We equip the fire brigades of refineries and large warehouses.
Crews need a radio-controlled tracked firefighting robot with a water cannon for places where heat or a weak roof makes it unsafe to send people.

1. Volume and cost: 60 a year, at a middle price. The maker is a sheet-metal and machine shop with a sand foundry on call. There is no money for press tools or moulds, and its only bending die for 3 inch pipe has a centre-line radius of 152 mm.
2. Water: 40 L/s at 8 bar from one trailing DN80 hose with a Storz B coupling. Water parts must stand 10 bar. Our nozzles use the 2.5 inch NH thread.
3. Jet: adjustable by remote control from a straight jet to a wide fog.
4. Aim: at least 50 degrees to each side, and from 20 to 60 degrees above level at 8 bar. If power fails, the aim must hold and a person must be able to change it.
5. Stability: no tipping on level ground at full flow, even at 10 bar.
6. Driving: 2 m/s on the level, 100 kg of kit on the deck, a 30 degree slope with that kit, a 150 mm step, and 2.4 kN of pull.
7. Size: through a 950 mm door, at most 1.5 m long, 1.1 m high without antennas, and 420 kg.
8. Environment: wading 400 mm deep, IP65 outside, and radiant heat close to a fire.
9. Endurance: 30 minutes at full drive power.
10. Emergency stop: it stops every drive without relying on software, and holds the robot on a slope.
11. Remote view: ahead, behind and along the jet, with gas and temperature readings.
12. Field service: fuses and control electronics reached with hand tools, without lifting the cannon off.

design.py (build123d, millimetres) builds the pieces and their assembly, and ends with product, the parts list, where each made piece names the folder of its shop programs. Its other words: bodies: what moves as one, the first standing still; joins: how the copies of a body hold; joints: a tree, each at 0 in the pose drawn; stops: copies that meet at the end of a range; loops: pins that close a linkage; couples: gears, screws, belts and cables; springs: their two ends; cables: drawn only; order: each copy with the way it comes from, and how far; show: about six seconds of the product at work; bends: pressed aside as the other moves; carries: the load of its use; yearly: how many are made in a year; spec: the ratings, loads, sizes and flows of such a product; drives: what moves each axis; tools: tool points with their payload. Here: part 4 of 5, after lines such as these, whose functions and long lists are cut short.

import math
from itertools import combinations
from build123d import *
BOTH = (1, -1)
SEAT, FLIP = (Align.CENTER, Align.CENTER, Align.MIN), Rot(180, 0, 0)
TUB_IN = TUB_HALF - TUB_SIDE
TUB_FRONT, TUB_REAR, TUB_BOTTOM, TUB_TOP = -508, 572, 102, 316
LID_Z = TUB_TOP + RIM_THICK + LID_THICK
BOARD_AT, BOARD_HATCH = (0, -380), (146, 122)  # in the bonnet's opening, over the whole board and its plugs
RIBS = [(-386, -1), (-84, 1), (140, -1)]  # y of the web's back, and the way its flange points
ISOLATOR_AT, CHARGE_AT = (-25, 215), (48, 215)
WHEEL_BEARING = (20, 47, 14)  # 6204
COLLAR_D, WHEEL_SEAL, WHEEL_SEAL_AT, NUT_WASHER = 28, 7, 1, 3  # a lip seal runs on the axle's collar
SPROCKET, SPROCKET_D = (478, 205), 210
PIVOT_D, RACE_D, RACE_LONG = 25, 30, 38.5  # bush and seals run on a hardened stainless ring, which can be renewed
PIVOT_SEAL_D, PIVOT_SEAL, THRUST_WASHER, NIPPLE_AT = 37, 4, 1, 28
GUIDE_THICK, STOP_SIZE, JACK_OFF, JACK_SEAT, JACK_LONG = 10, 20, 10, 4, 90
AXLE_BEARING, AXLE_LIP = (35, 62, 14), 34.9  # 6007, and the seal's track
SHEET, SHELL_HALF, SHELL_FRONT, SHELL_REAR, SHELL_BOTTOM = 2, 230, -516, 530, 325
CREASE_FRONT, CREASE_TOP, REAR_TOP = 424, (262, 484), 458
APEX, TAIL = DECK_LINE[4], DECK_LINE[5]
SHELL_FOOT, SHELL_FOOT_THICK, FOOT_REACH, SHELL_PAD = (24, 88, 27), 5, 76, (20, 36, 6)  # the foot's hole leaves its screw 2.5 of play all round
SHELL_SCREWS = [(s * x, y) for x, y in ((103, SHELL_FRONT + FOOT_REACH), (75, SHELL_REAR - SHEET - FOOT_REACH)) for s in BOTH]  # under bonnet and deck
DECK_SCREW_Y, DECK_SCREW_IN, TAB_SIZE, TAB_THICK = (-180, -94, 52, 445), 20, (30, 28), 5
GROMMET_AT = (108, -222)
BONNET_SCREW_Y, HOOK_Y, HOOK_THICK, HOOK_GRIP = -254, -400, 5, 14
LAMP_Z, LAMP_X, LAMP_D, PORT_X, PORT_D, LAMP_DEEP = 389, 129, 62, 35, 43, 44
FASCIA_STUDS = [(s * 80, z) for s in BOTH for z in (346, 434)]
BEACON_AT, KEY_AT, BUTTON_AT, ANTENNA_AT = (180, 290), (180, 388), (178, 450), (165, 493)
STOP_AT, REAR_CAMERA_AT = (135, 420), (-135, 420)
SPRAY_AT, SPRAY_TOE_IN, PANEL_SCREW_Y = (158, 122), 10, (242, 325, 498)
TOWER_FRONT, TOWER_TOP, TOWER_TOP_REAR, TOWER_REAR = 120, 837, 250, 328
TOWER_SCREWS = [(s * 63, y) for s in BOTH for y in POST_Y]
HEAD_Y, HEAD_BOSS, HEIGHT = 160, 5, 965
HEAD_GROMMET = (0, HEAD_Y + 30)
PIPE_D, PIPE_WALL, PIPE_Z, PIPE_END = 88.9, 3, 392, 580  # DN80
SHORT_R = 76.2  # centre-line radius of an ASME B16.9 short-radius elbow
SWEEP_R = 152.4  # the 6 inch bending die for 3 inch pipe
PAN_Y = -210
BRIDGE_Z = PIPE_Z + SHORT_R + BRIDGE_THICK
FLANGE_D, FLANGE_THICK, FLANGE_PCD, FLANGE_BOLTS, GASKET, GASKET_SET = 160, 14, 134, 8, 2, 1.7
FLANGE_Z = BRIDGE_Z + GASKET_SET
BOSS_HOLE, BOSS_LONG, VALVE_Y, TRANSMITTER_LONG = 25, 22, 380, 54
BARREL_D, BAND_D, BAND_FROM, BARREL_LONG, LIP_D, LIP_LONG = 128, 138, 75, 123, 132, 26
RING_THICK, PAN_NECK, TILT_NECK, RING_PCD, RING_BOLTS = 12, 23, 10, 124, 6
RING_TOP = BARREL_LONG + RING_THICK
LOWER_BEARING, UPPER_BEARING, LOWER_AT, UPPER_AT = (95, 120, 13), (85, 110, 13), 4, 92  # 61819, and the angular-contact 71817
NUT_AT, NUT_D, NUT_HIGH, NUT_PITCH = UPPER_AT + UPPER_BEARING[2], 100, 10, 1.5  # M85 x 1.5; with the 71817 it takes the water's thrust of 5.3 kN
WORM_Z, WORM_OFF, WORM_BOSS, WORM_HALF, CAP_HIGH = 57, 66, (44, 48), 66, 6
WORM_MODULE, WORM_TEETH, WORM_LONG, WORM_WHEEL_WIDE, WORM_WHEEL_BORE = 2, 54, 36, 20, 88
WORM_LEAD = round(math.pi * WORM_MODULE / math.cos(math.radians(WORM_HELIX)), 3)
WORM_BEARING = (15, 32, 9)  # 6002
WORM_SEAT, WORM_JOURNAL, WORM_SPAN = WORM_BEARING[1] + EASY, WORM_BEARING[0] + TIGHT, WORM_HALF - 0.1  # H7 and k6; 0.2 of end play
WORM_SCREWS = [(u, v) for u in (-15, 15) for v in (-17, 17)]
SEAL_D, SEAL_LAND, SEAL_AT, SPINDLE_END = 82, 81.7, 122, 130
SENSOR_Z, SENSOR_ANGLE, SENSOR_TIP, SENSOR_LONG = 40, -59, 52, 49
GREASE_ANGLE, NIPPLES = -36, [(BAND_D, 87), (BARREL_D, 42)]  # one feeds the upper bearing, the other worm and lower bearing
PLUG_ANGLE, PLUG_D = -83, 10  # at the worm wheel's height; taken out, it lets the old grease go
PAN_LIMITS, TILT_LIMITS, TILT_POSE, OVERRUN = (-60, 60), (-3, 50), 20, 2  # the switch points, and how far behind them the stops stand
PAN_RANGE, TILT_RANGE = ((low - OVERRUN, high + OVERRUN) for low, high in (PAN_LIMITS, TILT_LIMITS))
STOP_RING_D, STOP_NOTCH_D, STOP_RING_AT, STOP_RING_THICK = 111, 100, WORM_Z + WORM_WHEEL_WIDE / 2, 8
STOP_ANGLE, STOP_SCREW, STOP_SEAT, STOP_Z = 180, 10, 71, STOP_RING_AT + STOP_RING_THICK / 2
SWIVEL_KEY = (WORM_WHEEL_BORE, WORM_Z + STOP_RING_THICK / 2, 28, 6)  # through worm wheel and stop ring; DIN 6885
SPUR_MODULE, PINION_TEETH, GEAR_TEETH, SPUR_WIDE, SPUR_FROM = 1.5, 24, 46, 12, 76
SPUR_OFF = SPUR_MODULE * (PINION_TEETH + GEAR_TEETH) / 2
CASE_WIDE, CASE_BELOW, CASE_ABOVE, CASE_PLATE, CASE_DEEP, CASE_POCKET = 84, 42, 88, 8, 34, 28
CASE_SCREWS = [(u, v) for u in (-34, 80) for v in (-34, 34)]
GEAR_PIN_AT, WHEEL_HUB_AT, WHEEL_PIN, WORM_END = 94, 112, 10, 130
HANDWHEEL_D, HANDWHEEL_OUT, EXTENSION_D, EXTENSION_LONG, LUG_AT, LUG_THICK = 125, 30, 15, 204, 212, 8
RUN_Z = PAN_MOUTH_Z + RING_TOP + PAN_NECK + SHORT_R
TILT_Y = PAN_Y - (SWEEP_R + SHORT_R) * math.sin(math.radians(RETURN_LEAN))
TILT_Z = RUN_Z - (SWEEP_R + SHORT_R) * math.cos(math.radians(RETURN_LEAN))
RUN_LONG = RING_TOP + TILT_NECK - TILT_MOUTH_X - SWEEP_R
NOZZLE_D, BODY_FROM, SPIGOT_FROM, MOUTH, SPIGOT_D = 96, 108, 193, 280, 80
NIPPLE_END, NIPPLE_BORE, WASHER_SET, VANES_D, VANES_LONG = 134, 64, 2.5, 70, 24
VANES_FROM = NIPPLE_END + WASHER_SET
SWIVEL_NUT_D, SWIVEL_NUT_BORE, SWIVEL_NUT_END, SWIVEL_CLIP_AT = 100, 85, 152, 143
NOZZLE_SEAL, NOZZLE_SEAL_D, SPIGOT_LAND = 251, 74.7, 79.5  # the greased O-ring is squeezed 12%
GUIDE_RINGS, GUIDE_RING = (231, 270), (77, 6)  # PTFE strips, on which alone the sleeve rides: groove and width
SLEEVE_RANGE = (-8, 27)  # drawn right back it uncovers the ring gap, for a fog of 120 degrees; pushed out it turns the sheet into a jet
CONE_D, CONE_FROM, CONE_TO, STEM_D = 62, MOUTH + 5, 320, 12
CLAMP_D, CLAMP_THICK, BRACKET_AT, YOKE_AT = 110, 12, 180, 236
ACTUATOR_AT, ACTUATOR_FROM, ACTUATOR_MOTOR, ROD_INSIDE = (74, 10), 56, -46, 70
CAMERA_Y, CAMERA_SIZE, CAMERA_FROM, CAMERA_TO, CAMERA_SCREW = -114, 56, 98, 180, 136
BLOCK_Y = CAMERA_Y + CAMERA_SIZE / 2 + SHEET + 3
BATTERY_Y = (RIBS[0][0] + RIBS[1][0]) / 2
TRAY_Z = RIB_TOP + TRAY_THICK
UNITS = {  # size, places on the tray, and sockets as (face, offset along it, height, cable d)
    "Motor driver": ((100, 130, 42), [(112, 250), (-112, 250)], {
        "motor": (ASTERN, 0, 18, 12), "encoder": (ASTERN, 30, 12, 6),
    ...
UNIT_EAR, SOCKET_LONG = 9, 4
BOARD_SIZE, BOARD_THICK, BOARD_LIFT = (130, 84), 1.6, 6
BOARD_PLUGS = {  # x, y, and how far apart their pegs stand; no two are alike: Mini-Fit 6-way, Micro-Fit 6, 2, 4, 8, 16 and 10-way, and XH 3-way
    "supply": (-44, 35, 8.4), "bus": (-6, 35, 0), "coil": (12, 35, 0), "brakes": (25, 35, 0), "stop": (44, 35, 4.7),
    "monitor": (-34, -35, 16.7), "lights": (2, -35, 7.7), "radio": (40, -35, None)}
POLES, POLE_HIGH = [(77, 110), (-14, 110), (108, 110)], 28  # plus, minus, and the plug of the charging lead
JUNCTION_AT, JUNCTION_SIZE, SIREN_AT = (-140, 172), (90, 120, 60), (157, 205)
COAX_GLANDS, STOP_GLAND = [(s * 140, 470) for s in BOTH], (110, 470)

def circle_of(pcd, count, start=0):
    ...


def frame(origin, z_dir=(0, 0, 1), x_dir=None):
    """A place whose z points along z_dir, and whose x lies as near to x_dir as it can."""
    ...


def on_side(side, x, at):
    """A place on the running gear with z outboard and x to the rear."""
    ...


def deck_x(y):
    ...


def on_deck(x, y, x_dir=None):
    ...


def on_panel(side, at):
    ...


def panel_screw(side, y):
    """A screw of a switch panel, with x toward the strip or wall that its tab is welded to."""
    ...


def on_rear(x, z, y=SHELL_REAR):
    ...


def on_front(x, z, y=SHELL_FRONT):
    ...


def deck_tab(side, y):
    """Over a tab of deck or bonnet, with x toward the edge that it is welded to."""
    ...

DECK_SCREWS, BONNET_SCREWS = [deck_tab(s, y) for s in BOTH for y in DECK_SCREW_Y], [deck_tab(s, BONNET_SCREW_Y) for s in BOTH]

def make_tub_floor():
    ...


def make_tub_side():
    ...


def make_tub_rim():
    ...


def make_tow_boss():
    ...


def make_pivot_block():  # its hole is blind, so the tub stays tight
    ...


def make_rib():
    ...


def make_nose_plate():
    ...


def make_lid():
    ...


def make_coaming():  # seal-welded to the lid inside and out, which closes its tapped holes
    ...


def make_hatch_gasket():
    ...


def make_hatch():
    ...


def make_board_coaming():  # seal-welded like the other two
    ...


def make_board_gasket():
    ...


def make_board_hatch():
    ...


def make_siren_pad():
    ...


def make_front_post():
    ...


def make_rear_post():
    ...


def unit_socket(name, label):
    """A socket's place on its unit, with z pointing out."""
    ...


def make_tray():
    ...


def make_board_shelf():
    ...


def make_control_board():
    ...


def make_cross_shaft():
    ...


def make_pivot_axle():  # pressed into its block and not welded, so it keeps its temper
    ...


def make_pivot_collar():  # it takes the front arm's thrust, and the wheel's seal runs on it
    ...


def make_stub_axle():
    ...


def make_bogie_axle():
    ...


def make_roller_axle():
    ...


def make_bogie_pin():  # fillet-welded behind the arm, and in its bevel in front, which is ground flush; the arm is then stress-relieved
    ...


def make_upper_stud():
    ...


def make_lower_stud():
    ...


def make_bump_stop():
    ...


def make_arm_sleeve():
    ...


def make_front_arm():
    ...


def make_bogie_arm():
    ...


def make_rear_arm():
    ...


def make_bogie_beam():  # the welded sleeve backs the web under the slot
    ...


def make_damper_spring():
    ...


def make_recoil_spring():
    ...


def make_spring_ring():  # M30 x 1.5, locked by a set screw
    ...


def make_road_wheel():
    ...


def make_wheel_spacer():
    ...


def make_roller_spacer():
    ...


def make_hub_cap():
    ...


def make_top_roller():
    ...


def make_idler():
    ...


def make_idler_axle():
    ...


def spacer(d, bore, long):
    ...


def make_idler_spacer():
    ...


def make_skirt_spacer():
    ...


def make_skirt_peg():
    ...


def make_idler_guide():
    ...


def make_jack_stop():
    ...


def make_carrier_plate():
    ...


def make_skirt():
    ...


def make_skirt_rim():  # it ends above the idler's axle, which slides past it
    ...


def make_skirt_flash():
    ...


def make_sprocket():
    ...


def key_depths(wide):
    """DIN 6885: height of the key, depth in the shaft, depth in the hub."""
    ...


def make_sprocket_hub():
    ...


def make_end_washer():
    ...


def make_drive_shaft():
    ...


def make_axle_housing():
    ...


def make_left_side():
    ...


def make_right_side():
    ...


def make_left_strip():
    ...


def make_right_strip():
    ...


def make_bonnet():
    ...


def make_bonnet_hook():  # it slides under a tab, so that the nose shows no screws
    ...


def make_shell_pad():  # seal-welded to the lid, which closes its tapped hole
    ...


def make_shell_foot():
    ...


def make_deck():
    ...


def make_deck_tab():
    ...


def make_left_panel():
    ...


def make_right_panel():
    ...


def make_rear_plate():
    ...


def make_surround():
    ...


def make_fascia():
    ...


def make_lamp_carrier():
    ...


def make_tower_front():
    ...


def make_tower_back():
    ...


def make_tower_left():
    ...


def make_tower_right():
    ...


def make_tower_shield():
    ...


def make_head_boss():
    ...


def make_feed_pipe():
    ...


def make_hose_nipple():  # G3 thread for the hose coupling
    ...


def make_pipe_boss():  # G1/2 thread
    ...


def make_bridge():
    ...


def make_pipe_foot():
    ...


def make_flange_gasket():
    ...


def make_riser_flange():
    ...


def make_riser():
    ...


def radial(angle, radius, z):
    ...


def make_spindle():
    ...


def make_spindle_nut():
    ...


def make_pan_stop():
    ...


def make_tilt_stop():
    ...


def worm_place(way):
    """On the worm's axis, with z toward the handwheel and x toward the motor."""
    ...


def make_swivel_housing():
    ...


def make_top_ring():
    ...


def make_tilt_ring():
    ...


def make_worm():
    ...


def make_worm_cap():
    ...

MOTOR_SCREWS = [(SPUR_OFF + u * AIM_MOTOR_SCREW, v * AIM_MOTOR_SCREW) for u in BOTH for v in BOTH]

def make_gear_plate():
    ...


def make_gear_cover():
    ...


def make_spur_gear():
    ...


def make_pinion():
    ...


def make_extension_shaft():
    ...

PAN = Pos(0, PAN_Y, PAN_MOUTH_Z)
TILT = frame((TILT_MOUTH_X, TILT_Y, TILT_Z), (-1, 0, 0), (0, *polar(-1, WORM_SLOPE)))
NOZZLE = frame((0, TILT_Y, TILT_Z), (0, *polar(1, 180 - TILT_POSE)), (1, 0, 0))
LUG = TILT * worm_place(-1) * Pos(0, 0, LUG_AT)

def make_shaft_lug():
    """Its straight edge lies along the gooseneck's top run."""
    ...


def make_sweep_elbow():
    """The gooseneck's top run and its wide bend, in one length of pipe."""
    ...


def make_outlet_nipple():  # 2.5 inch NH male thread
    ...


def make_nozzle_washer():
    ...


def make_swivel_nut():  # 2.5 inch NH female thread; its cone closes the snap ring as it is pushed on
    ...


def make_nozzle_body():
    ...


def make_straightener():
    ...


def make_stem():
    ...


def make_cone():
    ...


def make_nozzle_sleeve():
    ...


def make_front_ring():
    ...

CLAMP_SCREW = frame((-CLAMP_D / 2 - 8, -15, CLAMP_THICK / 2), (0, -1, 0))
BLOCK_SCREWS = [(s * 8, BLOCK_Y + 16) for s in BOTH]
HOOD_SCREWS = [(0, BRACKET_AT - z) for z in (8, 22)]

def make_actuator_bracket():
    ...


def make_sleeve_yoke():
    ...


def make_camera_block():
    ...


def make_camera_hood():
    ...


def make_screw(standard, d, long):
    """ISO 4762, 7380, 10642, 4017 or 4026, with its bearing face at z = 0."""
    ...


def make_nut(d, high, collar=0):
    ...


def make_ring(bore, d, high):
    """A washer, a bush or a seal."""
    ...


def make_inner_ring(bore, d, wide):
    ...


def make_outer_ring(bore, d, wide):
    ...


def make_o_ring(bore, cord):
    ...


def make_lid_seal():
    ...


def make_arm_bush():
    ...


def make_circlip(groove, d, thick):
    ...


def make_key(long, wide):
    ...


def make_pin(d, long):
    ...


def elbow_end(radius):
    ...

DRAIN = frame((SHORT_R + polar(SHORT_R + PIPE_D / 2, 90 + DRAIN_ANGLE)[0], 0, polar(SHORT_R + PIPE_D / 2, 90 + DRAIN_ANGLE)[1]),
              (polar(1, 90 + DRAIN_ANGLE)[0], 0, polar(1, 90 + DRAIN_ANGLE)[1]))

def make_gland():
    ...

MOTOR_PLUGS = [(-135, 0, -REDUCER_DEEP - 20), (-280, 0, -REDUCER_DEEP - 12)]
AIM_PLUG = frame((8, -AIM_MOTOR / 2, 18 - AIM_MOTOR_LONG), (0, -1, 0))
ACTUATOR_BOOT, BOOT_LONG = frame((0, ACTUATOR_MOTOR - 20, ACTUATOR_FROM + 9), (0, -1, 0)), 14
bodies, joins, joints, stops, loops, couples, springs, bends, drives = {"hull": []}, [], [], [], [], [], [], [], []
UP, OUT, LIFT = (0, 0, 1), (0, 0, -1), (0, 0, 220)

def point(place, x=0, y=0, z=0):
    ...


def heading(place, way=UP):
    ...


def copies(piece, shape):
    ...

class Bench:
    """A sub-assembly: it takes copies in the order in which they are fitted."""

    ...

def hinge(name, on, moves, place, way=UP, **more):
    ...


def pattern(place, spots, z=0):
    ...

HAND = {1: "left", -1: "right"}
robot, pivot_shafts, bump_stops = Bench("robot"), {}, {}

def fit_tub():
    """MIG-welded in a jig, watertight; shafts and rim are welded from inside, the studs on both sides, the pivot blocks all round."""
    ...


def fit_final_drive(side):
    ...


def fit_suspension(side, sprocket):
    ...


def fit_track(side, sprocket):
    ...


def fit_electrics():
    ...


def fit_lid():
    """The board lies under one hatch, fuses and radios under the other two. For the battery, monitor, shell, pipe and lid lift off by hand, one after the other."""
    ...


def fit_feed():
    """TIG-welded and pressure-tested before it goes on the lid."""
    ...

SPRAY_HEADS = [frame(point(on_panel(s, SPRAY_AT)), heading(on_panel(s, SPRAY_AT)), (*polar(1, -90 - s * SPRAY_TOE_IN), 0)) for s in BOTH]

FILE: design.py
def fit_shell():
    """TIG-welded at its open corners, and ground. It stands on four feet, whose screws are reached through the openings of bonnet and deck."""
    shell, hands = Bench("shell"), ("Left", "Right")
    surround = shell.fit("Surround", on_front(0, 0))
    shell.fit("Lamp carrier", frame((0, SHELL_FRONT, LAMP_Z), (0, 1, 0), UP), to=[surround])
    walls = [shell.fit(f"{hand} side", way=(side, 0, 0), travel=130, to=[surround]) for side, hand in zip(BOTH, hands)]
    flanks = [shell.fit(f"{hand} strip", travel=80, to=[wall]) for wall, hand in zip(walls, hands)]
    rear = shell.fit("Rear plate", way=(0, 1, 0), travel=60, to=walls)
    for x, y in SHELL_SCREWS:
        shell.fit("Shell foot", Pos(x, y, LID_Z + SHELL_PAD[2]) * Rot(0, 0, 180 * (y > 0)), OUT, to=[rear if y > 0 else surround])
    panels = []
    for side, wall, flank, hand in zip(BOTH, walls, flanks, hands):
        for y in PANEL_SCREW_Y:
            shell.fit("Deck tab", panel_screw(side, y) * Pos(0, 0, -SHEET - TAB_THICK), (-1, 0, 0), 20, to=[flank if y < CREASE_TOP[0] else wall])
        panels.append(shell.fit(f"{hand} panel", to=[flank, rear]))
        shell.each("Button screw M5x8", [panel_screw(side, y) for y in PANEL_SCREW_Y], travel=15)
    for side, flank, panel in zip(BOTH, flanks, panels):
        for y in (HOOK_Y, BONNET_SCREW_Y, *DECK_SCREW_Y):
            shell.fit("Deck tab", deck_tab(side, y) * Pos(0, 0, -SHEET - TAB_THICK), (-1, 0, 0), 20, to=[panel if y > APEX[0] else flank])
    front = Bench("fascia")
    fascia = front.fit("Fascia", on_front(0, 0, SHELL_FRONT - SHEET))
    front.each("Weld stud M4x8", [on_rear(*at, SHELL_FRONT - SHEET) for at in FASCIA_STUDS], travel=15, to=[fascia], by="weld")
    shell.take(front, (0, -1, 0), 20)
    shell.each("Nut M4", [on_rear(*at, SHELL_FRONT) for at in FASCIA_STUDS], travel=12)
    for piece, place in (*(("Lamp", on_front(s * LAMP_X, LAMP_Z, SHELL_FRONT + LAMP_DEEP)) for s in BOTH),
                         ("Front camera", on_front(-PORT_X, LAMP_Z, SHELL_FRONT + LAMP_DEEP)), ("Range sensor", on_front(PORT_X, LAMP_Z, SHELL_FRONT + LAMP_DEEP)),
                         *(("Antenna", on_panel(s, ANTENNA_AT)) for s in BOTH), *(("Beacon", on_panel(s, BEACON_AT)) for s in BOTH),
                         ("Key switch", on_panel(1, KEY_AT)), ("Power button", on_panel(1, BUTTON_AT)), ("Stop button", on_rear(*STOP_AT)),
                         ("Rear camera", on_rear(*REAR_CAMERA_AT))):
        shell.fit(piece, place, travel=70)
        shell.fit("Thin nut M16" if piece in ("Beacon", "Key switch", "Stop button") else "Thin nut M12", place * Pos(0, 0, -SHEET) * FLIP, travel=35)
    for place in SPRAY_HEADS:
        shell.fit("Spray head", place, travel=30)
        shell.fit("Nut M8", place * Pos(0, 0, -SHEET) * FLIP, travel=25)
    robot.take(shell, UP, 420)
    for x, y in SHELL_SCREWS:
        seat = Pos(x, y, LID_Z + SHELL_PAD[2] + SHELL_FOOT_THICK)
        robot.fit("Large washer M6", seat, travel=90, then=[[-x / 10, 0, 0], [0, 0, 130]])
        robot.fit("Cap screw M6x12", seat * Pos(0, 0, 1.6), travel=220)


def fit_covers():
    """Deck and bonnet close round the riser last. Two screws free the bonnet, and with it the lamps, the front camera and the board's hatch."""
    tower, hands = Bench("tower"), ("Left", "Right")
    front = tower.fit("Tower front")
    back = tower.fit("Tower back", way=(0, 1, 0), travel=90, to=[front])
    cheeks = [tower.fit(f"Tower {hand.lower()}", way=(side, 0, 0), to=[front, back]) for side, hand in zip(BOTH, hands)]
    tower.fit("Tower shield", way=(0, -1, 0), travel=110, to=cheeks)
    tower.fit("Head boss", Pos(0, HEAD_Y, TOWER_TOP), to=[front])
    tower.fit("Sensor head", Pos(0, HEAD_Y, TOWER_TOP + HEAD_BOSS))
    deck = Bench("deck")
    deck.fit("Deck")
    deck.fit("Grommet", on_deck(*HEAD_GROMMET), travel=10)
    robot.take(deck, UP, 25, then=[[0, 240, 0], LIFT])
    robot.fit("Grommet", on_deck(*GROMMET_AT), travel=10)
    bonnet = Bench("bonnet")
    plate = bonnet.fit("Bonnet")
    for side in BOTH:
        hook = on_deck(side * (deck_x(HOOK_Y) - DECK_SCREW_IN), HOOK_Y) * frame((-HOOK_THICK / 2, 0, -SHEET), (1, 0, 0))
        bonnet.fit("Bonnet hook", hook, (0, -1, 0), 20, to=[plate])
    robot.take(bonnet, heading(on_deck(0, HOOK_Y), (0, -1, 0)), HOOK_GRIP + 6, then=[[0, 0, 20], [0, -420, 0]])
    for place in DECK_SCREWS + BONNET_SCREWS:
        robot.fit("Button screw M5x8", place, travel=15)
    robot.take(tower)
    robot.each("Button screw M5x12", [on_deck(*at) * Pos(0, 0, SHEET + 0.01) for at in TOWER_SCREWS], travel=15)


def fit_swivel(bench, axis, place, spindle, inner, limits):
    """Bearings, worm wheel, stop, housing and seal, over a spindle of the body named inner."""
    bench.bearing(61819, place * Pos(0, 0, LOWER_AT), inner, "pan", UP, 130, spindle)
    for angle in limits:
        bench.fit("Cap screw M4x6", place * radial(angle, (LOWER_BEARING[0] - 1) / 2, SENSOR_Z), travel=12, body=inner)
    bore, middle, _, wide = SWIVEL_KEY
    bench.fit("Key 6x6x28", place * frame((bore / 2 - key_depths(wide)[1], 0, middle), (1, 0, 0), UP), travel=10, body=inner)
    wheel = bench.fit("Worm wheel", place * Pos(0, 0, WORM_Z - WORM_WHEEL_WIDE / 2), travel=90, body=inner)
    ring = bench.fit(f"{axis.title()} stop", place * Pos(0, 0, STOP_RING_AT), travel=70, body=inner)
    bench.fit("Circlip 88", place * Pos(0, 0, STOP_RING_AT + STOP_RING_THICK), travel=70, body=inner)
    housing = bench.fit("Swivel housing", place, travel=135, body="pan")
    bench.bearing(71817, place * Pos(0, 0, UPPER_AT), inner, "pan", UP, 45, seat=housing)
    bench.fit("Spindle nut", place * Pos(0, 0, NUT_AT), body=inner)  # drawn up until the play is out of both bearings
    bench.fit("O-ring 77x3", place * Pos(0, 0, SEAL_AT + 2), body=inner)
    screw = bench.fit("Cap screw M10x20", place * radial(STOP_ANGLE, STOP_SEAT, STOP_Z), travel=25, body="pan")
    stops.extend({"joint": axis, "at": at, "between": [ring, screw]} for at in {"pan": PAN_RANGE, "tilt": TILT_RANGE}[axis])
    sensor, tip = Bench(f"limit switch on {spindle}", "pan"), place * radial(SENSOR_ANGLE, SENSOR_TIP, SENSOR_Z)
    sensor.fit("Limit switch", tip)  # set 1 mm off the screw heads, which it senses without touching
    sensor.fit("Sensor nut M12", place * radial(SENSOR_ANGLE, BARREL_D / 2, SENSOR_Z), OUT, 20)
    bench.take(sensor, heading(tip), 20)
    for d, z in NIPPLES:
        bench.fit("Grease nipple", place * radial(GREASE_ANGLE, d / 2, z), travel=10, body="pan")
    bench.fit("Grease plug", place * radial(PLUG_ANGLE, BARREL_D / 2, WORM_Z), travel=10, body="pan")
    return wheel


def fit_aim_drive(bench, axis, place, wheel):
    """1.7 N m at 2.5 A and 220 rpm, through 46 : 24 and a 54 : 1 worm that gives 40%; the peak is the board's 2.9 A."""
    name, rotor, wide = f"{axis} worm", f"{axis} motor", WORM_BEARING[2]
    worm = bench.fit("Worm", place, travel=140, body=name, lead=WORM_LEAD, at=point(place))
    bench.bearing(6002, place * Pos(0, 0, -WORM_SPAN), name, "pan", OUT, 20, worm)
    bench.bearing(6002, place * Pos(0, 0, WORM_SPAN - wide), name, "pan", UP, 80, worm)
    cap = place * Pos(0, 0, -WORM_HALF) * FLIP
    bench.fit("Worm cap", cap, travel=15, body="pan")
    bench.each("Cap screw M5x16", pattern(cap, WORM_SCREWS, CAP_HIGH), travel=20, body="pan")
    case, motor = Bench(f"{axis} gear case", "pan"), place * Pos(SPUR_OFF, 0, WORM_HALF)
    case.fit("Gear plate", place * Pos(0, 0, WORM_HALF))
    unit = [case.lay("Aim motor", motor), case.lay("Aim motor shaft", motor, rotor)]
    case.step(unit, heading(place, OUT), 40)
    case.each("Countersunk screw M4x16", pattern(place, MOTOR_SCREWS, WORM_HALF + CASE_PLATE), travel=20)
    pinion = case.fit("Pinion", place * Pos(SPUR_OFF, 0, SPUR_FROM), travel=30, body=rotor)
    case.fit("Set screw M4x8", place * Pos(SPUR_OFF, 0, 0) * radial(0, 11.5, GEAR_PIN_AT), travel=12, body=rotor)
    bench.take(case, heading(place), 70)
    bench.each("Countersunk screw M5x20", pattern(place, WORM_SCREWS, WORM_HALF + CASE_PLATE), travel=25, body="pan")
    gear = bench.fit("Spur gear", place * Pos(0, 0, SPUR_FROM), travel=60, body=name)
    bench.fit("Spring pin 4x24", place * radial(180, -12, GEAR_PIN_AT), travel=26, body=name, to=[worm], by="press")
    cover = bench.fit("Gear cover", place * Pos(0, 0, WORM_HALF + CASE_PLATE), travel=60, body="pan")
    bench.fit("Worm seal", place * Pos(0, 0, WORM_HALF + CASE_PLATE + CASE_POCKET), travel=35, body="pan", to=[cover], by="press")
    bench.each("Cap screw M4x35", pattern(place, CASE_SCREWS, WORM_HALF + CASE_PLATE + CASE_DEEP - 6), body="pan")
    hinge(name, "pan", name, place)
    hinge(rotor, "pan", rotor, motor)
    couples.append({"follows": name, "drive": axis, "ratio": -WORM_TEETH, "between": [worm, wheel]})
    couples.append({"follows": rotor, "drive": name, "ratio": -GEAR_TEETH / PINION_TEETH, "between": [pinion, gear]})
    drives.append({"joint": axis, "by": unit, "rated": 68, "peak": 78, "speed": {"pan": 12, "tilt": 8}[axis], "brake": False})
    return worm


def fit_handwheel(bench, place, shaft, body):
    bench.fit("Handwheel", place, travel=30, body=body)
    bench.fit("Spring pin 3x26", place * radial(0, -13, WHEEL_PIN), travel=30, body=body, to=[shaft], by="press")


def bolt_ring(bench, place, aside=0):
    for x, y in circle_of(RING_PCD, RING_BOLTS):
        bench.fit("Hex bolt M6x25", place * Pos(x, y, BARREL_LONG + RING_THICK), travel=26, body="pan", then=[heading(place, (0, aside, 0) if aside and abs(y) < 1 else (6 * x, 6 * y, 0))])


def fit_gooseneck(monitor):
    flange = monitor.fit("Riser flange", Pos(0, PAN_Y, FLANGE_Z))
    tube = monitor.fit("Riser", Pos(0, PAN_Y, FLANGE_Z + FLANGE_THICK - 4), to=[flange])
    pan_spindle = monitor.fit("Spindle", PAN, to=[tube])
    pan_wheel = fit_swivel(monitor, "pan", PAN, pan_spindle, "hull", [SENSOR_ANGLE + a for a in PAN_LIMITS])
    neck = Bench("gooseneck", "pan")  # TIG-welded; the faces and bores of its two rings are finished afterwards
    sweep_at = frame((-SHORT_R, PAN_Y, RUN_Z), (-1, 0, 0), (0, TILT_Y - PAN_Y, TILT_Z - RUN_Z))
    sweep_end = sweep_at * Pos(0, 0, RUN_LONG) * elbow_end(SWEEP_R)
    last = neck.fit("Top ring", PAN)
    last = neck.fit("Short elbow", frame(point(PAN, z=RING_TOP + PAN_NECK), UP, (-1, 0, 0)), to=[last])
    run = neck.fit("Sweep elbow", sweep_at, to=[last])
    last = neck.fit("Drain elbow", sweep_end, to=[run])
    neck.fit("Tilt ring", TILT, OUT, to=[last])
    drain = sweep_end * DRAIN
    neck.fit("Pipe boss", drain, to=[last])
    lug = neck.fit("Shaft lug", LUG, to=[run])
    neck.fit("Drain plug", drain * Pos(0, 0, BOSS_LONG))
    neck.fit("Lug bush", LUG, OUT, 12, to=[lug], by="press")
    outlet = Bench("outlet", "tilt")
    spindle = outlet.fit("Spindle", TILT)
    elbow = outlet.fit("Short elbow", frame((-SHORT_R, TILT_Y, TILT_Z), (1, 0, 0), heading(NOZZLE)), to=[spindle])
    outlet.fit("Outlet nipple", NOZZLE, to=[elbow])
    wheel = fit_swivel(outlet, "tilt", TILT, spindle, "tilt", [SENSOR_ANGLE - a for a in TILT_LIMITS])
    place = TILT * worm_place(-1)
    worm = fit_aim_drive(outlet, "tilt", place, wheel)
    neck.take(outlet, (1, 0, 0), 27, then=[[0, -300, 0]])
    bolt_ring(neck, TILT)
    monitor.take(neck, UP, 40)
    bolt_ring(monitor, PAN, 800)
    hub = place * Pos(0, 0, WHEEL_HUB_AT)
    extension = monitor.fit("Extension shaft", hub, travel=115, body="tilt worm")
    monitor.fit("Spring pin 3x14", hub * radial(0, -7, WHEEL_PIN), travel=20, body="tilt worm", to=[worm], by="press")
    fit_handwheel(monitor, hub * Pos(0, 0, EXTENSION_LONG), extension, "tilt worm")
    place = PAN * worm_place(1)
    worm = fit_aim_drive(monitor, "pan", place, pan_wheel)
    fit_handwheel(monitor, place * Pos(0, 0, WHEEL_HUB_AT), worm, "pan worm")
    hinge("pan", "hull", "pan", PAN, range=PAN_RANGE)
    hinge("tilt", "pan", "tilt", TILT, range=TILT_RANGE)

def fit_nozzle(monitor):
    nozzle, jet = Bench("nozzle", "tilt"), heading(NOZZLE)
    body = nozzle.fit("Nozzle body", NOZZLE)
    core = Bench("stem", "tilt")
    core.fit("Straightener", NOZZLE * Pos(0, 0, VANES_FROM))
    core.fit("Stem", NOZZLE)
    nozzle.take(core, heading(NOZZLE, OUT), 230)
    nozzle.fit("Snap ring 85", NOZZLE * Pos(0, 0, SWIVEL_CLIP_AT), OUT, 15)
    nozzle.fit("Nozzle washer", NOZZLE * Pos(0, 0, NIPPLE_END), OUT)
    nozzle.fit("Swivel nut", NOZZLE, OUT, 50)  # it alone turns, so the nozzle comes off whole and goes back on with its camera upright
    nozzle.fit("Cone", NOZZLE, travel=60)
    nozzle.fit("Lock nut M8", NOZZLE * Pos(0, 0, CONE_TO))
    nozzle.fit("Guide ring", NOZZLE * Pos(0, 0, GUIDE_RINGS[0]), travel=110)
    nozzle.fit("O-ring 74x3", NOZZLE * Pos(0, 0, NOZZLE_SEAL + 2), travel=100)
    nozzle.fit("Guide ring", NOZZLE * Pos(0, 0, GUIDE_RINGS[1]), travel=80)
    monitor.take(nozzle, jet, 40)
    bracket = Bench("bracket", "tilt")
    collar = bracket.fit("Actuator bracket", NOZZLE * Pos(0, 0, BRACKET_AT))
    bracket.fit("Camera block", NOZZLE, OUT)
    bracket.each("Cap screw M5x25", pattern(NOZZLE, BLOCK_SCREWS, BRACKET_AT + CLAMP_THICK))
    bracket.fit("Camera hood", NOZZLE, (0, -1, 0))
    bracket.each("Button screw M4x10", [NOZZLE * frame((x, BLOCK_Y - SHEET, z), (0, -1, 0)) for x, z in HOOD_SCREWS], travel=20)
    bracket.fit("Nozzle camera", NOZZLE * Pos(0, CAMERA_Y, 0), (0, -1, 0), 60)
    for s in BOTH:
        bracket.fit("Button screw M4x8", NOZZLE * frame((s * (CAMERA_SIZE / 2 + SHEET), CAMERA_Y, CAMERA_SCREW), (s, 0, 0)), travel=15)
    ram = NOZZLE * Pos(*ACTUATOR_AT, 0)
    unit = [bracket.lay("Actuator", ram), bracket.lay("Actuator rod", ram, "sleeve")]
    bracket.step(unit, heading(NOZZLE, OUT), 90)
    bracket.fit("Lock nut M20", ram * Pos(0, 0, BRACKET_AT + CLAMP_THICK), travel=75)
    monitor.take(bracket, jet, 280)
    monitor.fit("Cap screw M5x30", NOZZLE * Pos(0, 0, BRACKET_AT) * CLAMP_SCREW, body="tilt")
    slider = Bench("sleeve", "sleeve")
    sleeve = slider.fit("Nozzle sleeve", NOZZLE)
    slider.fit("Front ring", NOZZLE, to=[sleeve], by="press")
    slider.fit("Sleeve yoke", NOZZLE * Pos(0, 0, YOKE_AT), OUT, 62, to=[sleeve], by="clamp")
    slider.fit("Cap screw M5x30", NOZZLE * Pos(0, 0, YOKE_AT) * CLAMP_SCREW)
    monitor.take(slider, jet, 140)
    monitor.fit("Lock nut M8", ram * Pos(0, 0, YOKE_AT + CLAMP_THICK), body="sleeve")
    joins.append([collar, body, "clamp"])
    joints.append({"name": "sleeve", "type": "slide", "on": "tilt", "moves": "sleeve", "at": point(NOZZLE, z=YOKE_AT), "axis": jet, "range": SLEEVE_RANGE})
    drives.append({"joint": "sleeve", "by": unit, "rated": 500, "peak": 500, "speed": 6})


def fit_monitor():
    """Built and pressure-tested on a bench, and bolted on whole through the open shell."""
    monitor = Bench("monitor")
    fit_gooseneck(monitor)
    fit_nozzle(monitor)
    robot.fit("Flange gasket", Pos(0, PAN_Y, BRIDGE_Z), travel=80)
    robot.take(monitor, UP, 120)
    for x, y in circle_of(FLANGE_PCD, FLANGE_BOLTS, 22.5):
        robot.fit("Hex bolt M8x25", Pos(x, PAN_Y + y, FLANGE_Z + FLANGE_THICK), travel=65, then=[[round(math.copysign(78, x) - x, 4), 0, 0], [0, 420, 0]])


def fit_robot():
    fit_tub()
    sprockets = {side: fit_final_drive(side) for side in BOTH}
    fit_electrics()
    fit_lid()
    fit_feed()
    fit_shell()
    for side in BOTH:
        fit_suspension(side, sprockets[side])
        fit_track(side, sprockets[side])
    fit_monitor()
    fit_covers()


fit_robot()


# ======================================================================== harness
cables = []
PLUS, MINUS, POWER, SIGNAL, SAFETY = "red rubber", "black rubber", "orange rubber", "grey rubber", "yellow rubber"
SLEEVED, HOSE = "#d8d8dc rubber", "blue rubber"


def run(d, *corners):
    """Points along a lead that is tied to the hull: straight between its corners, and bent to 4 d at most at each."""
    corners = [Vector(c) for c in corners]
    legs = [b - a for a, b in zip(corners, corners[1:])]
    turns = [0, *(math.tan(math.radians(a.get_angle(b) / 2)) for a, b in zip(legs, legs[1:])), 0]
    room = [leg.length / (a + b + 1e-9) for leg, a, b in zip(legs, turns, turns[1:])]
    points = [(corners[0], legs[0])]
    for k in range(1, len(legs)):
        back = turns[k] * min(4 * d, room[k - 1], room[k])
        points += [(corners[k] - legs[k - 1].normalized() * back, legs[k - 1]), (corners[k] + legs[k].normalized() * back, legs[k])]
    points.append((corners[-1], legs[-1]))
    points = [p for p, before in zip(points, [None] + points) if not before or (p[0] - before[0]).length > 0.5]
    return [["hull", [round(v, 2) for v in at], [round(v, 4) for v in way.normalized()]] for at, way in points]


def lead(d, finish, *corners):
    cables.append({"d": d, "finish": finish, "through": run(d, *corners)})


def loop(d, finish, tied, *free):
    """A lead that goes on from its tied run through points (body, place, way) of the monitor."""
    cables.append({"d": d, "finish": finish, "through": tied + [[body, list(at), [round(v, 4) for v in Vector(way).normalized()]] for body, at, way in free]})


def socket(name, label, copy=0):
    return Vector(point(Pos(*UNITS[name][1][copy], TRAY_Z) * unit_socket(name, label), z=SOCKET_LONG))


def board_plug(label):
    return Vector(BOARD_AT[0] + BOARD_PLUGS[label][0], BOARD_AT[1] + BOARD_PLUGS[label][1], TRAY_Z + BOARD_LIFT + BOARD_THICK + 5)


def moved(at, x=None, y=None, z=None):
    return Vector(*(old if new is None else new for old, new in zip(at, (x, y, z))))


def wire_power():
    plus, minus, charge = (Vector(x, BATTERY_Y + y + 10, TRAY_Z + 18) for x, y in POLES)
    out, coil_in, studs = socket("Main fuse", "out"), socket("Contactor", "in"), [Vector(ISOLATOR_AT[0] + x, TUB_REAR - 48, ISOLATOR_AT[1]) for x in (-18, 18)]
    lead(9, PLUS, plus, socket("Main fuse", "in"))
    lead(9, PLUS, out, moved(out, y=70), moved(out, y=105, z=310), (studs[0].X, 165, 310), moved(studs[0], y=485, z=310), moved(studs[0], y=485), studs[0])
    lead(9, PLUS, studs[1], moved(studs[1], y=485), moved(studs[1], y=485, z=coil_in.Z), moved(coil_in, y=300), coil_in)
    end = socket("Motor driver", "minus right")
    lead(9, MINUS, minus, moved(minus, y=110), moved(minus, x=30, y=160), moved(end, x=30, y=190), moved(end, x=30), end)
    lead(9, MINUS, socket("Motor driver", "link right"), socket("Motor driver", "link left", 1))
    lead(5, SIGNAL, socket("Motor driver", "bus right"), socket("Motor driver", "bus left", 1))
    for k, (side, inboard) in enumerate(zip(BOTH, ("right", "left"))):
        lead(9, PLUS, socket("Contactor", HAND[side]), socket("Motor driver", f"plus {inboard}", k))
        motor, tail = (Vector(point(on_side(side, TUB_IN, SPROCKET), *plug)) for plug in MOTOR_PLUGS)
        start, lane = socket("Motor driver", "motor", k), side * 27
        lead(12, POWER, start, moved(start, y=372), (lane, 372, start.Z), (lane, 455, start.Z), (lane, 455, motor.Z), moved(motor, x=lane), motor)
        start, lane = socket("Motor driver", "encoder", k), side * 45
        lead(6, SIGNAL, start, moved(start, y=356), (lane, 356, start.Z - 16), (lane, 356, 222), (lane, 260, 222), (lane, tail.Y, tail.Z + 4), tail + (0, 0, 4))
    for name, tap in (("Converter 24 V", "tap right"), ("Converter 12 V", "tap left")):
        start, end = socket("Contactor", tap), socket(name, "plus")
        lead(4, PLUS, start, moved(start, y=end.Y), end)
    for name, aside in (("Converter 24 V", -3), ("Converter 12 V", 3)):
        end = socket(name, "minus")
        lead(4, MINUS, moved(minus, x=minus.X + aside, z=end.Z), moved(end, x=minus.X + aside), end)
    start, end = socket("Charge fuse", "charger"), Vector(CHARGE_AT[0], TUB_REAR - 34, CHARGE_AT[1])
    lead(8, POWER, moved(charge, z=start.Z), socket("Charge fuse", "battery"))
    lead(8, POWER, start, moved(start, y=66), moved(start, y=105, z=310), (end.X, 170, 310), moved(end, y=500, z=310), moved(end, y=500), end)


def wire_stop():
    """The stop button's two channels have a lead and a gland of their own; it lies loose along the side, so the lid can rise before it is unplugged."""
    start, gland, end = Vector(STOP_AT[0], SHELL_REAR - 34, STOP_AT[1]), Vector(*STOP_GLAND, 297), socket("Safety relay", "button")
    lead(5, SAFETY, start, moved(start, y=gland.Y), moved(gland, z=380), gland, moved(gland, y=440), (182, 400, end.Z), (182, 140, end.Z), moved(end, y=105), end)
    start, end = board_plug("stop"), socket("Safety relay", "board")
    lead(7, SAFETY, start, moved(start, y=-310), moved(start, x=172, y=-310), moved(end, x=172, y=-120), moved(end, y=-70), end)
    start, end = socket("Safety relay", "drivers"), socket("Motor driver", "torque off left")
    lead(5, SAFETY, start, moved(start, y=110), moved(end, x=182, y=160), moved(end, x=182), end)
    lead(5, SAFETY, socket("Motor driver", "torque off right"), socket("Motor driver", "torque off left", 1))
    start, end = socket("Command radio", "stop"), socket("Safety relay", "radio")  # it passes over the battery's leads, ahead of the fuses
    lead(5, SAFETY, start, moved(start, x=-32), (5, -45, 314), moved(end, y=-60), end)
    start, end = board_plug("coil"), socket("Contactor", "coil")
    lead(4, SIGNAL, start, moved(start, y=-325), (9, -290, end.Z), (9, 100, end.Z), moved(end, y=150), end)
    for side, z in ((1, 298), (-1, 312)):
        start, end = board_plug("brakes") + (3 * side, 0, 0), Vector(point(on_side(side, TUB_IN, SPROCKET), *MOTOR_PLUGS[1])) - (0, 0, 4)
        lane, turn, down = side * (TUB_IN - 5), -268, RIBS[2][0] + 8
        lead(5, SIGNAL, start, moved(start, y=-328), moved(start, y=-295, z=z), moved(start, y=turn, z=z), (lane, turn, z), (lane, down, z), (lane, down, end.Z),
             moved(end, x=side * 48, y=down), moved(end, x=side * 48), end)


def wire_controls():
    start, end = socket("Converter 24 V", "out"), board_plug("supply")
    lead(8, PLUS, start, moved(start, y=-160), moved(end, x=-7, y=-212), moved(end, x=-7, y=-258), moved(end, y=-305), end)
    start, end = socket("Converter 24 V", "enable"), socket("Converter 12 V", "enable")
    lead(3, SIGNAL, start, moved(start, x=10), moved(end, x=28), end)
    start, end = board_plug("bus"), socket("Motor driver", "bus right", 1)
    lead(5, SIGNAL, start, moved(start, y=-326), moved(start, y=-292, z=299), (-184, -292, 299), (-184, 180, 299), moved(end, x=-184, y=240), moved(end, x=-184), end)
    start, end = board_plug("radio"), socket("Command radio", "data")
    lead(4, SIGNAL, start, moved(start, y=-479), (-20, -479, 305), (-158, -479, 305), (-158, -100, 305), moved(end, y=-100), end)
    start, first, second = socket("Converter 12 V", "out"), socket("Command radio", "supply"), socket("Video radio", "supply")
    lead(4, PLUS, start, moved(start, y=82), (22, 82, 308), (-24, 82, 308), moved(first, x=-52, y=82), moved(first, y=82), first)
    lead(4, PLUS, first, moved(first, y=82), moved(second, y=82), second)
    # The three leads from the lid lie loose along the side and double back to their plugs, so the lid can rise 200 before they are taut.
    for d, finish, end, (x, y), lane, turn, z in ((9, SIGNAL, board_plug("monitor"), (5, -4), -168, -455, 286), (9, SIGNAL, board_plug("lights"), (-1, 6), -179, -467, 286),
                                                  (6, MINUS, socket("Video radio", "video"), (-6, -5), -150, -62, 297)):
        start = Vector(JUNCTION_AT[0] + x, JUNCTION_AT[1] + y, LID_Z - 11)
        lead(d, finish, start, moved(start, z=z), (lane, start.Y - 45, z), (lane, turn, z), moved(end, y=turn), end)
    for side, name, way in ((1, "Command radio", [(-76, 340, 319), (140, 380, 319)]), (-1, "Video radio", [(-107, 400, 319)])):
        start, gland, foot = socket(name, "aerial"), Vector(*COAX_GLANDS[side < 0], 297), on_panel(side, ANTENNA_AT)
        lead(4, MINUS, start, moved(start, y=85), moved(start, y=125, z=319), *way, gland, moved(gland, z=380), point(foot, z=-45), point(foot, z=-14))


def wire_shell():
    """From the junction box to everything that the shell carries, clear of the hatches."""
    (x, y), (wide, long, _), low = JUNCTION_AT, JUNCTION_SIZE, LID_Z + 9
    for k, across_x in enumerate((-LAMP_X, -PORT_X, PORT_X, LAMP_X)):
        start = Vector(x - 32, y - long / 2, LID_Z + 26 + 7 * k)
        lead(5, MINUS, start, moved(start, y=96), moved(start, x=-200, y=70), moved(start, x=-200, y=-380), (-200, -438, LAMP_Z + 7 * k),
             (across_x - 35, -438, LAMP_Z + 7 * k), (across_x, -438, LAMP_Z), (across_x, SHELL_FRONT + LAMP_DEEP + 14, LAMP_Z))
    rear = [Vector(x - 35 + 10 * k, y + long / 2, low) for k in range(8)]
    for start, place, stem, turn_y in ((rear[0], on_panel(-1, BEACON_AT), 14, 256), (rear[6], on_panel(1, BEACON_AT), 14, 272),
                                       (rear[4], on_panel(1, KEY_AT), 32, 338), (rear[3], on_panel(1, BUTTON_AT), 22, 425)):
        under = Vector(point(place, z=-stem - 40))
        crossing = [(120, turn_y, low)] if under.X > 0 else []
        lead(4, MINUS, start, moved(start, y=turn_y), *crossing, moved(under, z=low + 14), under, point(place, z=-stem))
    end = Vector(REAR_CAMERA_AT[0], SHELL_REAR - 14, REAR_CAMERA_AT[1])
    lead(5, MINUS, rear[1], moved(rear[1], y=390), moved(end, y=450), end)
    end = Vector(-PIPE_D / 2 - BOSS_LONG - TRANSMITTER_LONG, VALVE_Y, PIPE_Z)
    lead(5, MINUS, rear[2], moved(rear[2], y=330), moved(end, x=rear[2].X), end)
    end = Vector(SIREN_AT[0] - 10, SIREN_AT[1], LID_Z + 30)
    lead(4, MINUS, rear[7], moved(rear[7], y=256), (70, 256, low), moved(end, x=110), end)
    valve = Vector(PIPE_D / 2 + BOSS_LONG + 24, VALVE_Y, PIPE_Z + 40)
    lead(4, MINUS, rear[5], moved(rear[5], y=326), moved(valve, y=326, z=low), moved(valve, y=326), valve - (0, 15, 0))
    start, under = Vector(x + wide / 2, HEAD_GROMMET[1], LID_Z + 30), Vector(*HEAD_GROMMET, 470)
    lead(6, MINUS, start, moved(start, x=-70), moved(under, x=-70), under, moved(under, z=600), (0, HEAD_Y, 700), (0, HEAD_Y, TOWER_TOP + HEAD_BOSS - 14))
    outlet = Vector(PIPE_D / 2 + BOSS_LONG + 46, VALVE_Y, PIPE_Z)
    ways = ([moved(outlet, x=138), (138, 320, 425), (130, 200, 440)], [moved(outlet, x=145), (145, 350, 458), (-145, 350, 458), (-145, 200, 440)])
    for way, head in zip(ways, SPRAY_HEADS):
        lead(8, HOSE, outlet, *way, point(head, z=-80), point(head, z=-20))


def wire_monitor():
    """Four leads slide in the grommet; a bight under the deck pays out the 200 mm that pan and tilt draw."""
    (x, y), top = JUNCTION_AT, LID_Z + JUNCTION_SIZE[2]

    def risen(d, k, dx, dy):
        start, mouth = Vector(x + 12 + 8 * k, y - 20, top), Vector(point(on_deck(*GROMMET_AT), dx, dy, -6))
        level = 478 if dy > 0 else 470
        bight = [(at, -82 + 16 * k, z) for at, z in ((start.X, 478), (56, 478), (56, 358), (mouth.X + 4, 358), (mouth.X + 4, level))]
        return run(d, start, moved(start, z=478), *bight, moved(mouth, z=level), mouth, mouth + (0, 0, 8))

    pan, tilt = (place * Pos(SPUR_OFF, 0, WORM_HALF) * AIM_PLUG for place in (PAN * worm_place(1), TILT * worm_place(-1)))
    ram, lens = NOZZLE * Pos(*ACTUATOR_AT, 0), NOZZLE * Pos(0, CAMERA_Y, CAMERA_FROM)
    loop(7, SLEEVED, risen(7, 3, -4, 4), ("hull", (92, -188, 556), (-0.45, 0.88, 0.1)), ("pan", point(pan, z=10), UP))
    loop(7, SLEEVED, risen(7, 2, 4, 4), ("hull", (115, -252, 540), (0, -1, 0)), ("tilt", point(ram * ACTUATOR_BOOT, z=BOOT_LONG), heading(NOZZLE, (0, 1, 0))))
    loop(5, MINUS, risen(5, 0, 4, -5), ("hull", (96, -250, 530), (-0.6, -0.8, -0.1)), ("tilt", point(lens, 12, -14), heading(NOZZLE)))
    behind = [("pan", (-110, -274, 556), (-0.7, 0.45, 0.55)), ("pan", (-165, -232, 640), (-0.5, 0, 0.85)), ("pan", (-218, -305, 745), (-0.1, -0.9, 0.4))]
    loop(7, SLEEVED, risen(7, 1, -4, -4), ("hull", (82, -252, 536), (-0.7, -0.7, -0.05)), ("pan", (-30, -310, 526), (-1, 0.1, 0.1)), *behind,
         ("pan", point(tilt, z=10), heading(tilt, OUT)))
    start, end = (place * radial(SENSOR_ANGLE, SENSOR_TIP + SENSOR_LONG, SENSOR_Z) for place in (PAN, TILT))
    loop(3, MINUS, [], ("pan", point(start), heading(start)), ("pan", (50, -312, 622), (-0.6, 0.1, -0.8)), ("pan", (-20, -278, 592), (-1, 0.3, 0)),
         ("pan", (-72, -210, 592), (0, 1, 0)), ("pan", (-10, -100, 592), (0.7, 0.7, 0)), ("pan", point(pan, -4, 0, 10), UP))
    loop(3, MINUS, [], ("pan", point(end), heading(end)), ("pan", (-120, -310, 524), (0, 1, 0)),
         *[(body, (at[0] - 6, at[1] - 2, at[2] - 3), way) for body, at, way in behind], ("pan", point(tilt, 4, 0, 10), heading(tilt, OUT)))


wire_power()
wire_stop()
wire_controls()
wire_shell()
wire_monitor()

if __name__ == "__main__":
    assembly = Compound(children=[
        *copies("Tub floor", make_tub_floor()),  # Tub floor
        *copies("Tub side", make_tub_side()),  # Tub side
        *copies("Tub rim", make_tub_rim()),  # Tub rim
        *copies("Rib", make_rib()),  # Rib
        *copies("Nose plate", make_nose_plate()),  # Nose plate
        *copies("Tow boss", make_tow_boss()),  # Tow boss
        *copies("Pivot block", make_pivot_block()),  # Pivot block
        *copies("Lid", make_lid()),  # Lid
        *copies("Coaming", make_coaming()),  # Coaming
        *copies("Hatch gasket", make_hatch_gasket()),  # Hatch gasket
        *copies("Hatch", make_hatch()),  # Hatch
        *copies("Board coaming", make_board_coaming()),  # Board coaming
        *copies("Board gasket", make_board_gasket()),  # Board gasket
        *copies("Board hatch", make_board_hatch()),  # Board hatch
        *copies("Siren pad", make_siren_pad()),  # Siren pad
        *copies("Front post", make_front_post()),  # Front post
        *copies("Rear post", make_rear_post()),  # Rear post
        *copies("Tray", make_tray()),  # Tray
        *copies("Board shelf", make_board_shelf()),  # Board shelf
        *copies("Control board", make_control_board()),  # Control board
        *copies("Cross shaft", make_cross_shaft()),  # Cross shaft
        *copies("Pivot axle", make_pivot_axle()),  # Pivot axle
        *copies("Pivot collar", make_pivot_collar()),  # Pivot collar
        *copies("Stub axle", make_stub_axle()),  # Stub axle
        *copies("Bogie axle", make_bogie_axle()),  # Bogie axle
        *copies("Roller axle", make_roller_axle()),  # Roller axle
        *copies("Bogie pin", make_bogie_pin()),  # Bogie pin
        *copies("Upper stud", make_upper_stud()),  # Upper stud
        *copies("Lower stud", make_lower_stud()),  # Lower stud
        *copies("Bump stop", make_bump_stop()),  # Bump stop
        *copies("Arm sleeve", make_arm_sleeve()),  # Arm sleeve
        *copies("Front arm", make_front_arm()),  # Front arm
        *copies("Bogie arm", make_bogie_arm()),  # Bogie arm
        *copies("Rear arm", make_rear_arm()),  # Rear arm
        *copies("Bogie beam", make_bogie_beam()),  # Bogie beam
        *copies("Damper spring", make_damper_spring()),  # Damper spring
        *copies("Recoil spring", make_recoil_spring()),  # Recoil spring
        *copies("Spring ring", make_spring_ring()),  # Spring ring
        *copies("Road wheel", make_road_wheel()),  # Road wheel
        *copies("Wheel spacer", make_wheel_spacer()),  # Wheel spacer
        *copies("Roller spacer", make_roller_spacer()),  # Roller spacer
        *copies("Hub cap", make_hub_cap()),  # Hub cap
        *copies("Top roller", make_top_roller()),  # Top roller
        *copies("Idler", make_idler()),  # Idler
        *copies("Idler axle", make_idler_axle()),  # Idler axle
        *copies("Idler spacer", make_idler_spacer()),  # Idler spacer
        *copies("Skirt spacer", make_skirt_spacer()),  # Skirt spacer
        *copies("Skirt peg", make_skirt_peg()),  # Skirt peg
        *copies("Idler guide", make_idler_guide()),  # Idler guide
        *copies("Jack stop", make_jack_stop()),  # Jack stop
        *copies("Carrier plate", make_carrier_plate()),  # Carrier plate
        *copies("Skirt", make_skirt()),  # Skirt
        *copies("Skirt rim", make_skirt_rim()),  # Skirt rim
        *copies("Skirt flash", make_skirt_flash()),  # Skirt flash
        *copies("Sprocket", make_sprocket()),  # Sprocket
        *copies("Sprocket hub", make_sprocket_hub()),  # Sprocket hub
        *copies("End washer", make_end_washer()),  # End washer
        *copies("Drive shaft", make_drive_shaft()),  # Drive shaft
        *copies("Axle housing", make_axle_housing()),  # Axle housing
        *copies("Left side", make_left_side()),  # Left side
        *copies("Right side", make_right_side()),  # Right side
        *copies("Left strip", make_left_strip()),  # Left strip
        *copies("Right strip", make_right_strip()),  # Right strip
        *copies("Bonnet", make_bonnet()),  # Bonnet
        *copies("Bonnet hook", make_bonnet_hook()),  # Bonnet hook
        *copies("Deck", make_deck()),  # Deck
        *copies("Deck tab", make_deck_tab()),  # Deck tab
        *copies("Left panel", make_left_panel()),  # Left panel
        *copies("Right panel", make_right_panel()),  # Right panel
        *copies("Rear plate", make_rear_plate()),  # Rear plate
        *copies("Shell pad", make_shell_pad()),  # Shell pad
        *copies("Shell foot", make_shell_foot()),  # Shell foot
        *copies("Surround", make_surround()),  # Surround
        *copies("Fascia", make_fascia()),  # Fascia
        *copies("Lamp carrier", make_lamp_carrier()),  # Lamp carrier
        *copies("Tower front", make_tower_front()),  # Tower front
        *copies("Tower back", make_tower_back()),  # Tower back
        *copies("Tower left", make_tower_left()),  # Tower left
        *copies("Tower right", make_tower_right()),  # Tower right
        *copies("Tower shield", make_tower_shield()),  # Tower shield
        *copies("Head boss", make_head_boss()),  # Head boss
        *copies("Feed pipe", make_feed_pipe()),  # Feed pipe
        *copies("Hose nipple", make_hose_nipple()),  # Hose nipple
        *copies("Pipe boss", make_pipe_boss()),  # Pipe boss
        *copies("Bridge", make_bridge()),  # Bridge
        *copies("Pipe foot", make_pipe_foot()),  # Pipe foot
        *copies("Flange gasket", make_flange_gasket()),  # Flange gasket
        *copies("Riser flange", make_riser_flange()),  # Riser flange
        *copies("Riser", make_riser()),  # Riser
        *copies("Spindle", make_spindle()),  # Spindle
        *copies("Spindle nut", make_spindle_nut()),  # Spindle nut
        *copies("Pan stop", make_pan_stop()),  # Pan stop
        *copies("Tilt stop", make_tilt_stop()),  # Tilt stop
        *copies("Swivel housing", make_swivel_housing()),  # Swivel housing
        *copies("Top ring", make_top_ring()),  # Top ring
        *copies("Tilt ring", make_tilt_ring()),  # Tilt ring
        *copies("Worm", make_worm()),  # Worm
        *copies("Worm cap", make_worm_cap()),  # Worm cap
        *copies("Gear plate", make_gear_plate()),  # Gear plate
        *copies("Gear cover", make_gear_cover()),  # Gear cover
        *copies("Spur gear", make_spur_gear()),  # Spur gear
        *copies("Pinion", make_pinion()),  # Pinion
        *copies("Extension shaft", make_extension_shaft()),  # Extension shaft
        *copies("Shaft lug", make_shaft_lug()),  # Shaft lug
        *copies("Sweep elbow", make_sweep_elbow()),  # Sweep elbow
        *copies("Outlet nipple", make_outlet_nipple()),  # Outlet nipple
        *copies("Nozzle washer", make_nozzle_washer()),  # Nozzle washer
        *copies("Swivel nut", make_swivel_nut()),  # Swivel nut
        *copies("Nozzle body", make_nozzle_body()),  # Nozzle body
        *copies("Straightener", make_straightener()),  # Straightener
        *copies("Stem", make_stem()),  # Stem
        *copies("Cone", make_cone()),  # Cone
        *copies("Nozzle sleeve", make_nozzle_sleeve()),  # Nozzle sleeve
        *copies("Front ring", make_front_ring()),  # Front ring
        *copies("Actuator bracket", make_actuator_bracket()),  # Actuator bracket
        *copies("Sleeve yoke", make_sleeve_yoke()),  # Sleeve yoke
        *copies("Camera block", make_camera_block()),  # Camera block
        *copies("Camera hood", make_camera_hood()),  # Camera hood
        *copies("Cap screw M3x6", make_screw(4762, 3, 6)),  # Cap screw M3x6
        *copies("Cap screw M4x6", make_screw(4762, 4, 6)),  # Cap screw M4x6
        *copies("Cap screw M4x8", make_screw(4762, 4, 8)),  # Cap screw M4x8
        *copies("Cap screw M4x35", make_screw(4762, 4, 35)),  # Cap screw M4x35
        *copies("Cap screw M5x10", make_screw(4762, 5, 10)),  # Cap screw M5x10
        *copies("Cap screw M5x16", make_screw(4762, 5, 16)),  # Cap screw M5x16
        *copies("Cap screw M5x25", make_screw(4762, 5, 25)),  # Cap screw M5x25
        *copies("Cap screw M5x30", make_screw(4762, 5, 30)),  # Cap screw M5x30
        *copies("Cap screw M6x10", make_screw(4762, 6, 10)),  # Cap screw M6x10
        *copies("Cap screw M6x12", make_screw(4762, 6, 12)),  # Cap screw M6x12
        *copies("Cap screw M8x20", make_screw(4762, 8, 20)),  # Cap screw M8x20
        *copies("Cap screw M8x35", make_screw(4762, 8, 35)),  # Cap screw M8x35
        *copies("Cap screw M10x20", make_screw(4762, 10, 20)),  # Cap screw M10x20
        *copies("Cap screw M10x35", make_screw(4762, 10, 35)),  # Cap screw M10x35
        *copies("Button screw M4x8", make_screw(7380, 4, 8)),  # Button screw M4x8
        *copies("Button screw M4x10", make_screw(7380, 4, 10)),  # Button screw M4x10
        *copies("Button screw M5x8", make_screw(7380, 5, 8)),  # Button screw M5x8
        *copies("Button screw M5x12", make_screw(7380, 5, 12)),  # Button screw M5x12
        *copies("Black screw M5x35", make_screw(7380, 5, 35)),  # Black screw M5x35
        *copies("Countersunk screw M4x16", make_screw(10642, 4, 16)),  # Countersunk screw M4x16
        *copies("Countersunk screw M5x20", make_screw(10642, 5, 20)),  # Countersunk screw M5x20
        *copies("Countersunk screw M3x12", make_screw(10642, 3, 12)),  # Countersunk screw M3x12
        *copies("Hex bolt M8x25", make_screw(4017, 8, 25)),  # Hex bolt M8x25
        *copies("Hex bolt M8x90", make_screw(4017, 8, JACK_LONG)),  # Hex bolt M8x90
        *copies("Hex bolt M12x35", make_screw(4017, 12, 35)),  # Hex bolt M12x35
        *copies("Hex bolt M6x25", make_screw(4017, 6, 25)),  # Hex bolt M6x25
        *copies("Set screw M4x8", make_screw(4026, 4, 8)),  # Set screw M4x8
        *copies("Nut M4", make_nut(4, 3.2)),  # Nut M4
        *copies("Nut M8", make_nut(8, 6.8)),  # Nut M8
        *copies("Lock nut M8", make_nut(8, 6.8, 2.4)),  # Lock nut M8
        *copies("Lock nut M12", make_nut(12, 10.8, 3.6)),  # Lock nut M12
        *copies("Lock nut M16", make_nut(16, 14.8, 4.8)),  # Lock nut M16
        *copies("Thin nut M12", make_nut(12, 6)),  # Thin nut M12
        *copies("Thin nut M16", make_nut(16, 8)),  # Thin nut M16
        *copies("Lock nut M20", make_nut(20, 6)),  # Lock nut M20
        *copies("Lock nut M24", make_nut(24, 6)),  # Lock nut M24
        *copies("Lock nut M25", make_nut(25, 6)),  # Lock nut M25
        *copies("Standoff M3x12", make_ring(3, 4.2, 12)),  # Standoff M3x12
        *copies("Gland M12", make_gland()),  # Gland M12
        *copies("Washer M12", make_ring(13, 24, 2.5)),  # Washer M12
        *copies("Washer M16", make_ring(17, 30, NUT_WASHER)),  # Washer M16
        *copies("Large washer M6", make_ring(6.4, 18, 1.6)),  # Large washer M6
        *copies("Thrust washer", make_ring(PIVOT_D + 0.1, 42, THRUST_WASHER)),  # Thrust washer
        *copies("Pivot ring", spacer(RACE_D, PIVOT_D, RACE_LONG)),  # Pivot ring
        *copies("O-ring 124x3", make_o_ring(124, 3)),  # O-ring 124x3
        *copies("O-ring 77x3", make_o_ring(77, 3)),  # O-ring 77x3
        *copies("O-ring 74x3", make_o_ring(74, 3)),  # O-ring 74x3
        *copies("Guide ring", make_circlip(GUIDE_RING[0], SPIGOT_D - 0.06, GUIDE_RING[1])),  # Guide ring
        *copies("Inner ring 6204", make_inner_ring(*WHEEL_BEARING)),  # Inner ring 6204
        *copies("Outer ring 6204", make_outer_ring(*WHEEL_BEARING)),  # Outer ring 6204
        *copies("Inner ring 6002", make_inner_ring(*WORM_BEARING)),  # Inner ring 6002
        *copies("Outer ring 6002", make_outer_ring(*WORM_BEARING)),  # Outer ring 6002
        *copies("Inner ring 6007", make_inner_ring(*AXLE_BEARING)),  # Inner ring 6007
        *copies("Outer ring 6007", make_outer_ring(*AXLE_BEARING)),  # Outer ring 6007
        *copies("Inner ring 61819", make_inner_ring(*LOWER_BEARING)),  # Inner ring 61819
        *copies("Outer ring 61819", make_outer_ring(*LOWER_BEARING)),  # Outer ring 61819
        *copies("Inner ring 71817", make_inner_ring(*UPPER_BEARING)),  # Inner ring 71817
        *copies("Outer ring 71817", make_outer_ring(*UPPER_BEARING)),  # Outer ring 71817
        *copies("Spring pin 4x24", make_ring(2.4, 4, 24)),  # Spring pin 4x24

        *copies("Spring pin 3x26", make_ring(1.8, 3, 26)),  # Spring pin 3x26
        *copies("Spring pin 3x14", make_ring(1.8, 3, 14)),  # Spring pin 3x14
        *copies("Weld stud M4x8", make_pin(4, 8)),  # Weld stud M4x8
        *copies("Sensor nut M12", make_nut(12, 4)),  # Sensor nut M12
        *copies("Lock washer M8", make_ring(8.7, 13.5, 2.5)),  # Lock washer M8
        *copies("Lock washer M12", make_ring(13, 19.5, 2.5)),  # Lock washer M12
        *copies("Bonded seal M6", make_ring(6.7, 11, 1)),  # Bonded seal M6
        *copies("Bonded seal M10", make_ring(10.7, 16, 1.5)),  # Bonded seal M10
        *copies("Lid seal", make_lid_seal()),  # Lid seal
        *copies("Circlip 20", make_circlip(19, 23.6, 1.2)),  # Circlip 20
        *copies("Circlip 25", make_circlip(23.9, 31, 1.2)),  # Circlip 25
        *copies("Circlip 35", make_circlip(33, 42, 1.5)),  # Circlip 35
        *copies("Snap ring 85", make_circlip(81.2, SWIVEL_NUT_BORE + 3, 2)),  # Snap ring 85
        *copies("Circlip 88", make_circlip(85.6, 92.4, 2)),  # Circlip 88
        *copies("Key 6x6x28", make_key(*SWIVEL_KEY[2:])),  # Key 6x6x28
        *copies("Key 8x7x63", make_key(63, 8)),  # Key 8x7x63
        *copies("Key 8x7x36", make_key(36, 8)),  # Key 8x7x36
        *copies("Arm bush", make_arm_bush()),  # Arm bush
        *copies("Pivot seal", make_ring(RACE_D, PIVOT_SEAL_D + 0.2, PIVOT_SEAL)),  # Pivot seal
        *copies("Wheel seal", make_ring(COLLAR_D, WHEEL_BEARING[1] + 0.2, WHEEL_SEAL)),  # Wheel seal
        *copies("Axle seal", make_ring(AXLE_LIP, AXLE_BEARING[1] + 0.2, 7)),  # Axle seal
        *copies("Worm seal", make_ring(10, 19.2, CASE_DEEP - CASE_POCKET)),  # Worm seal
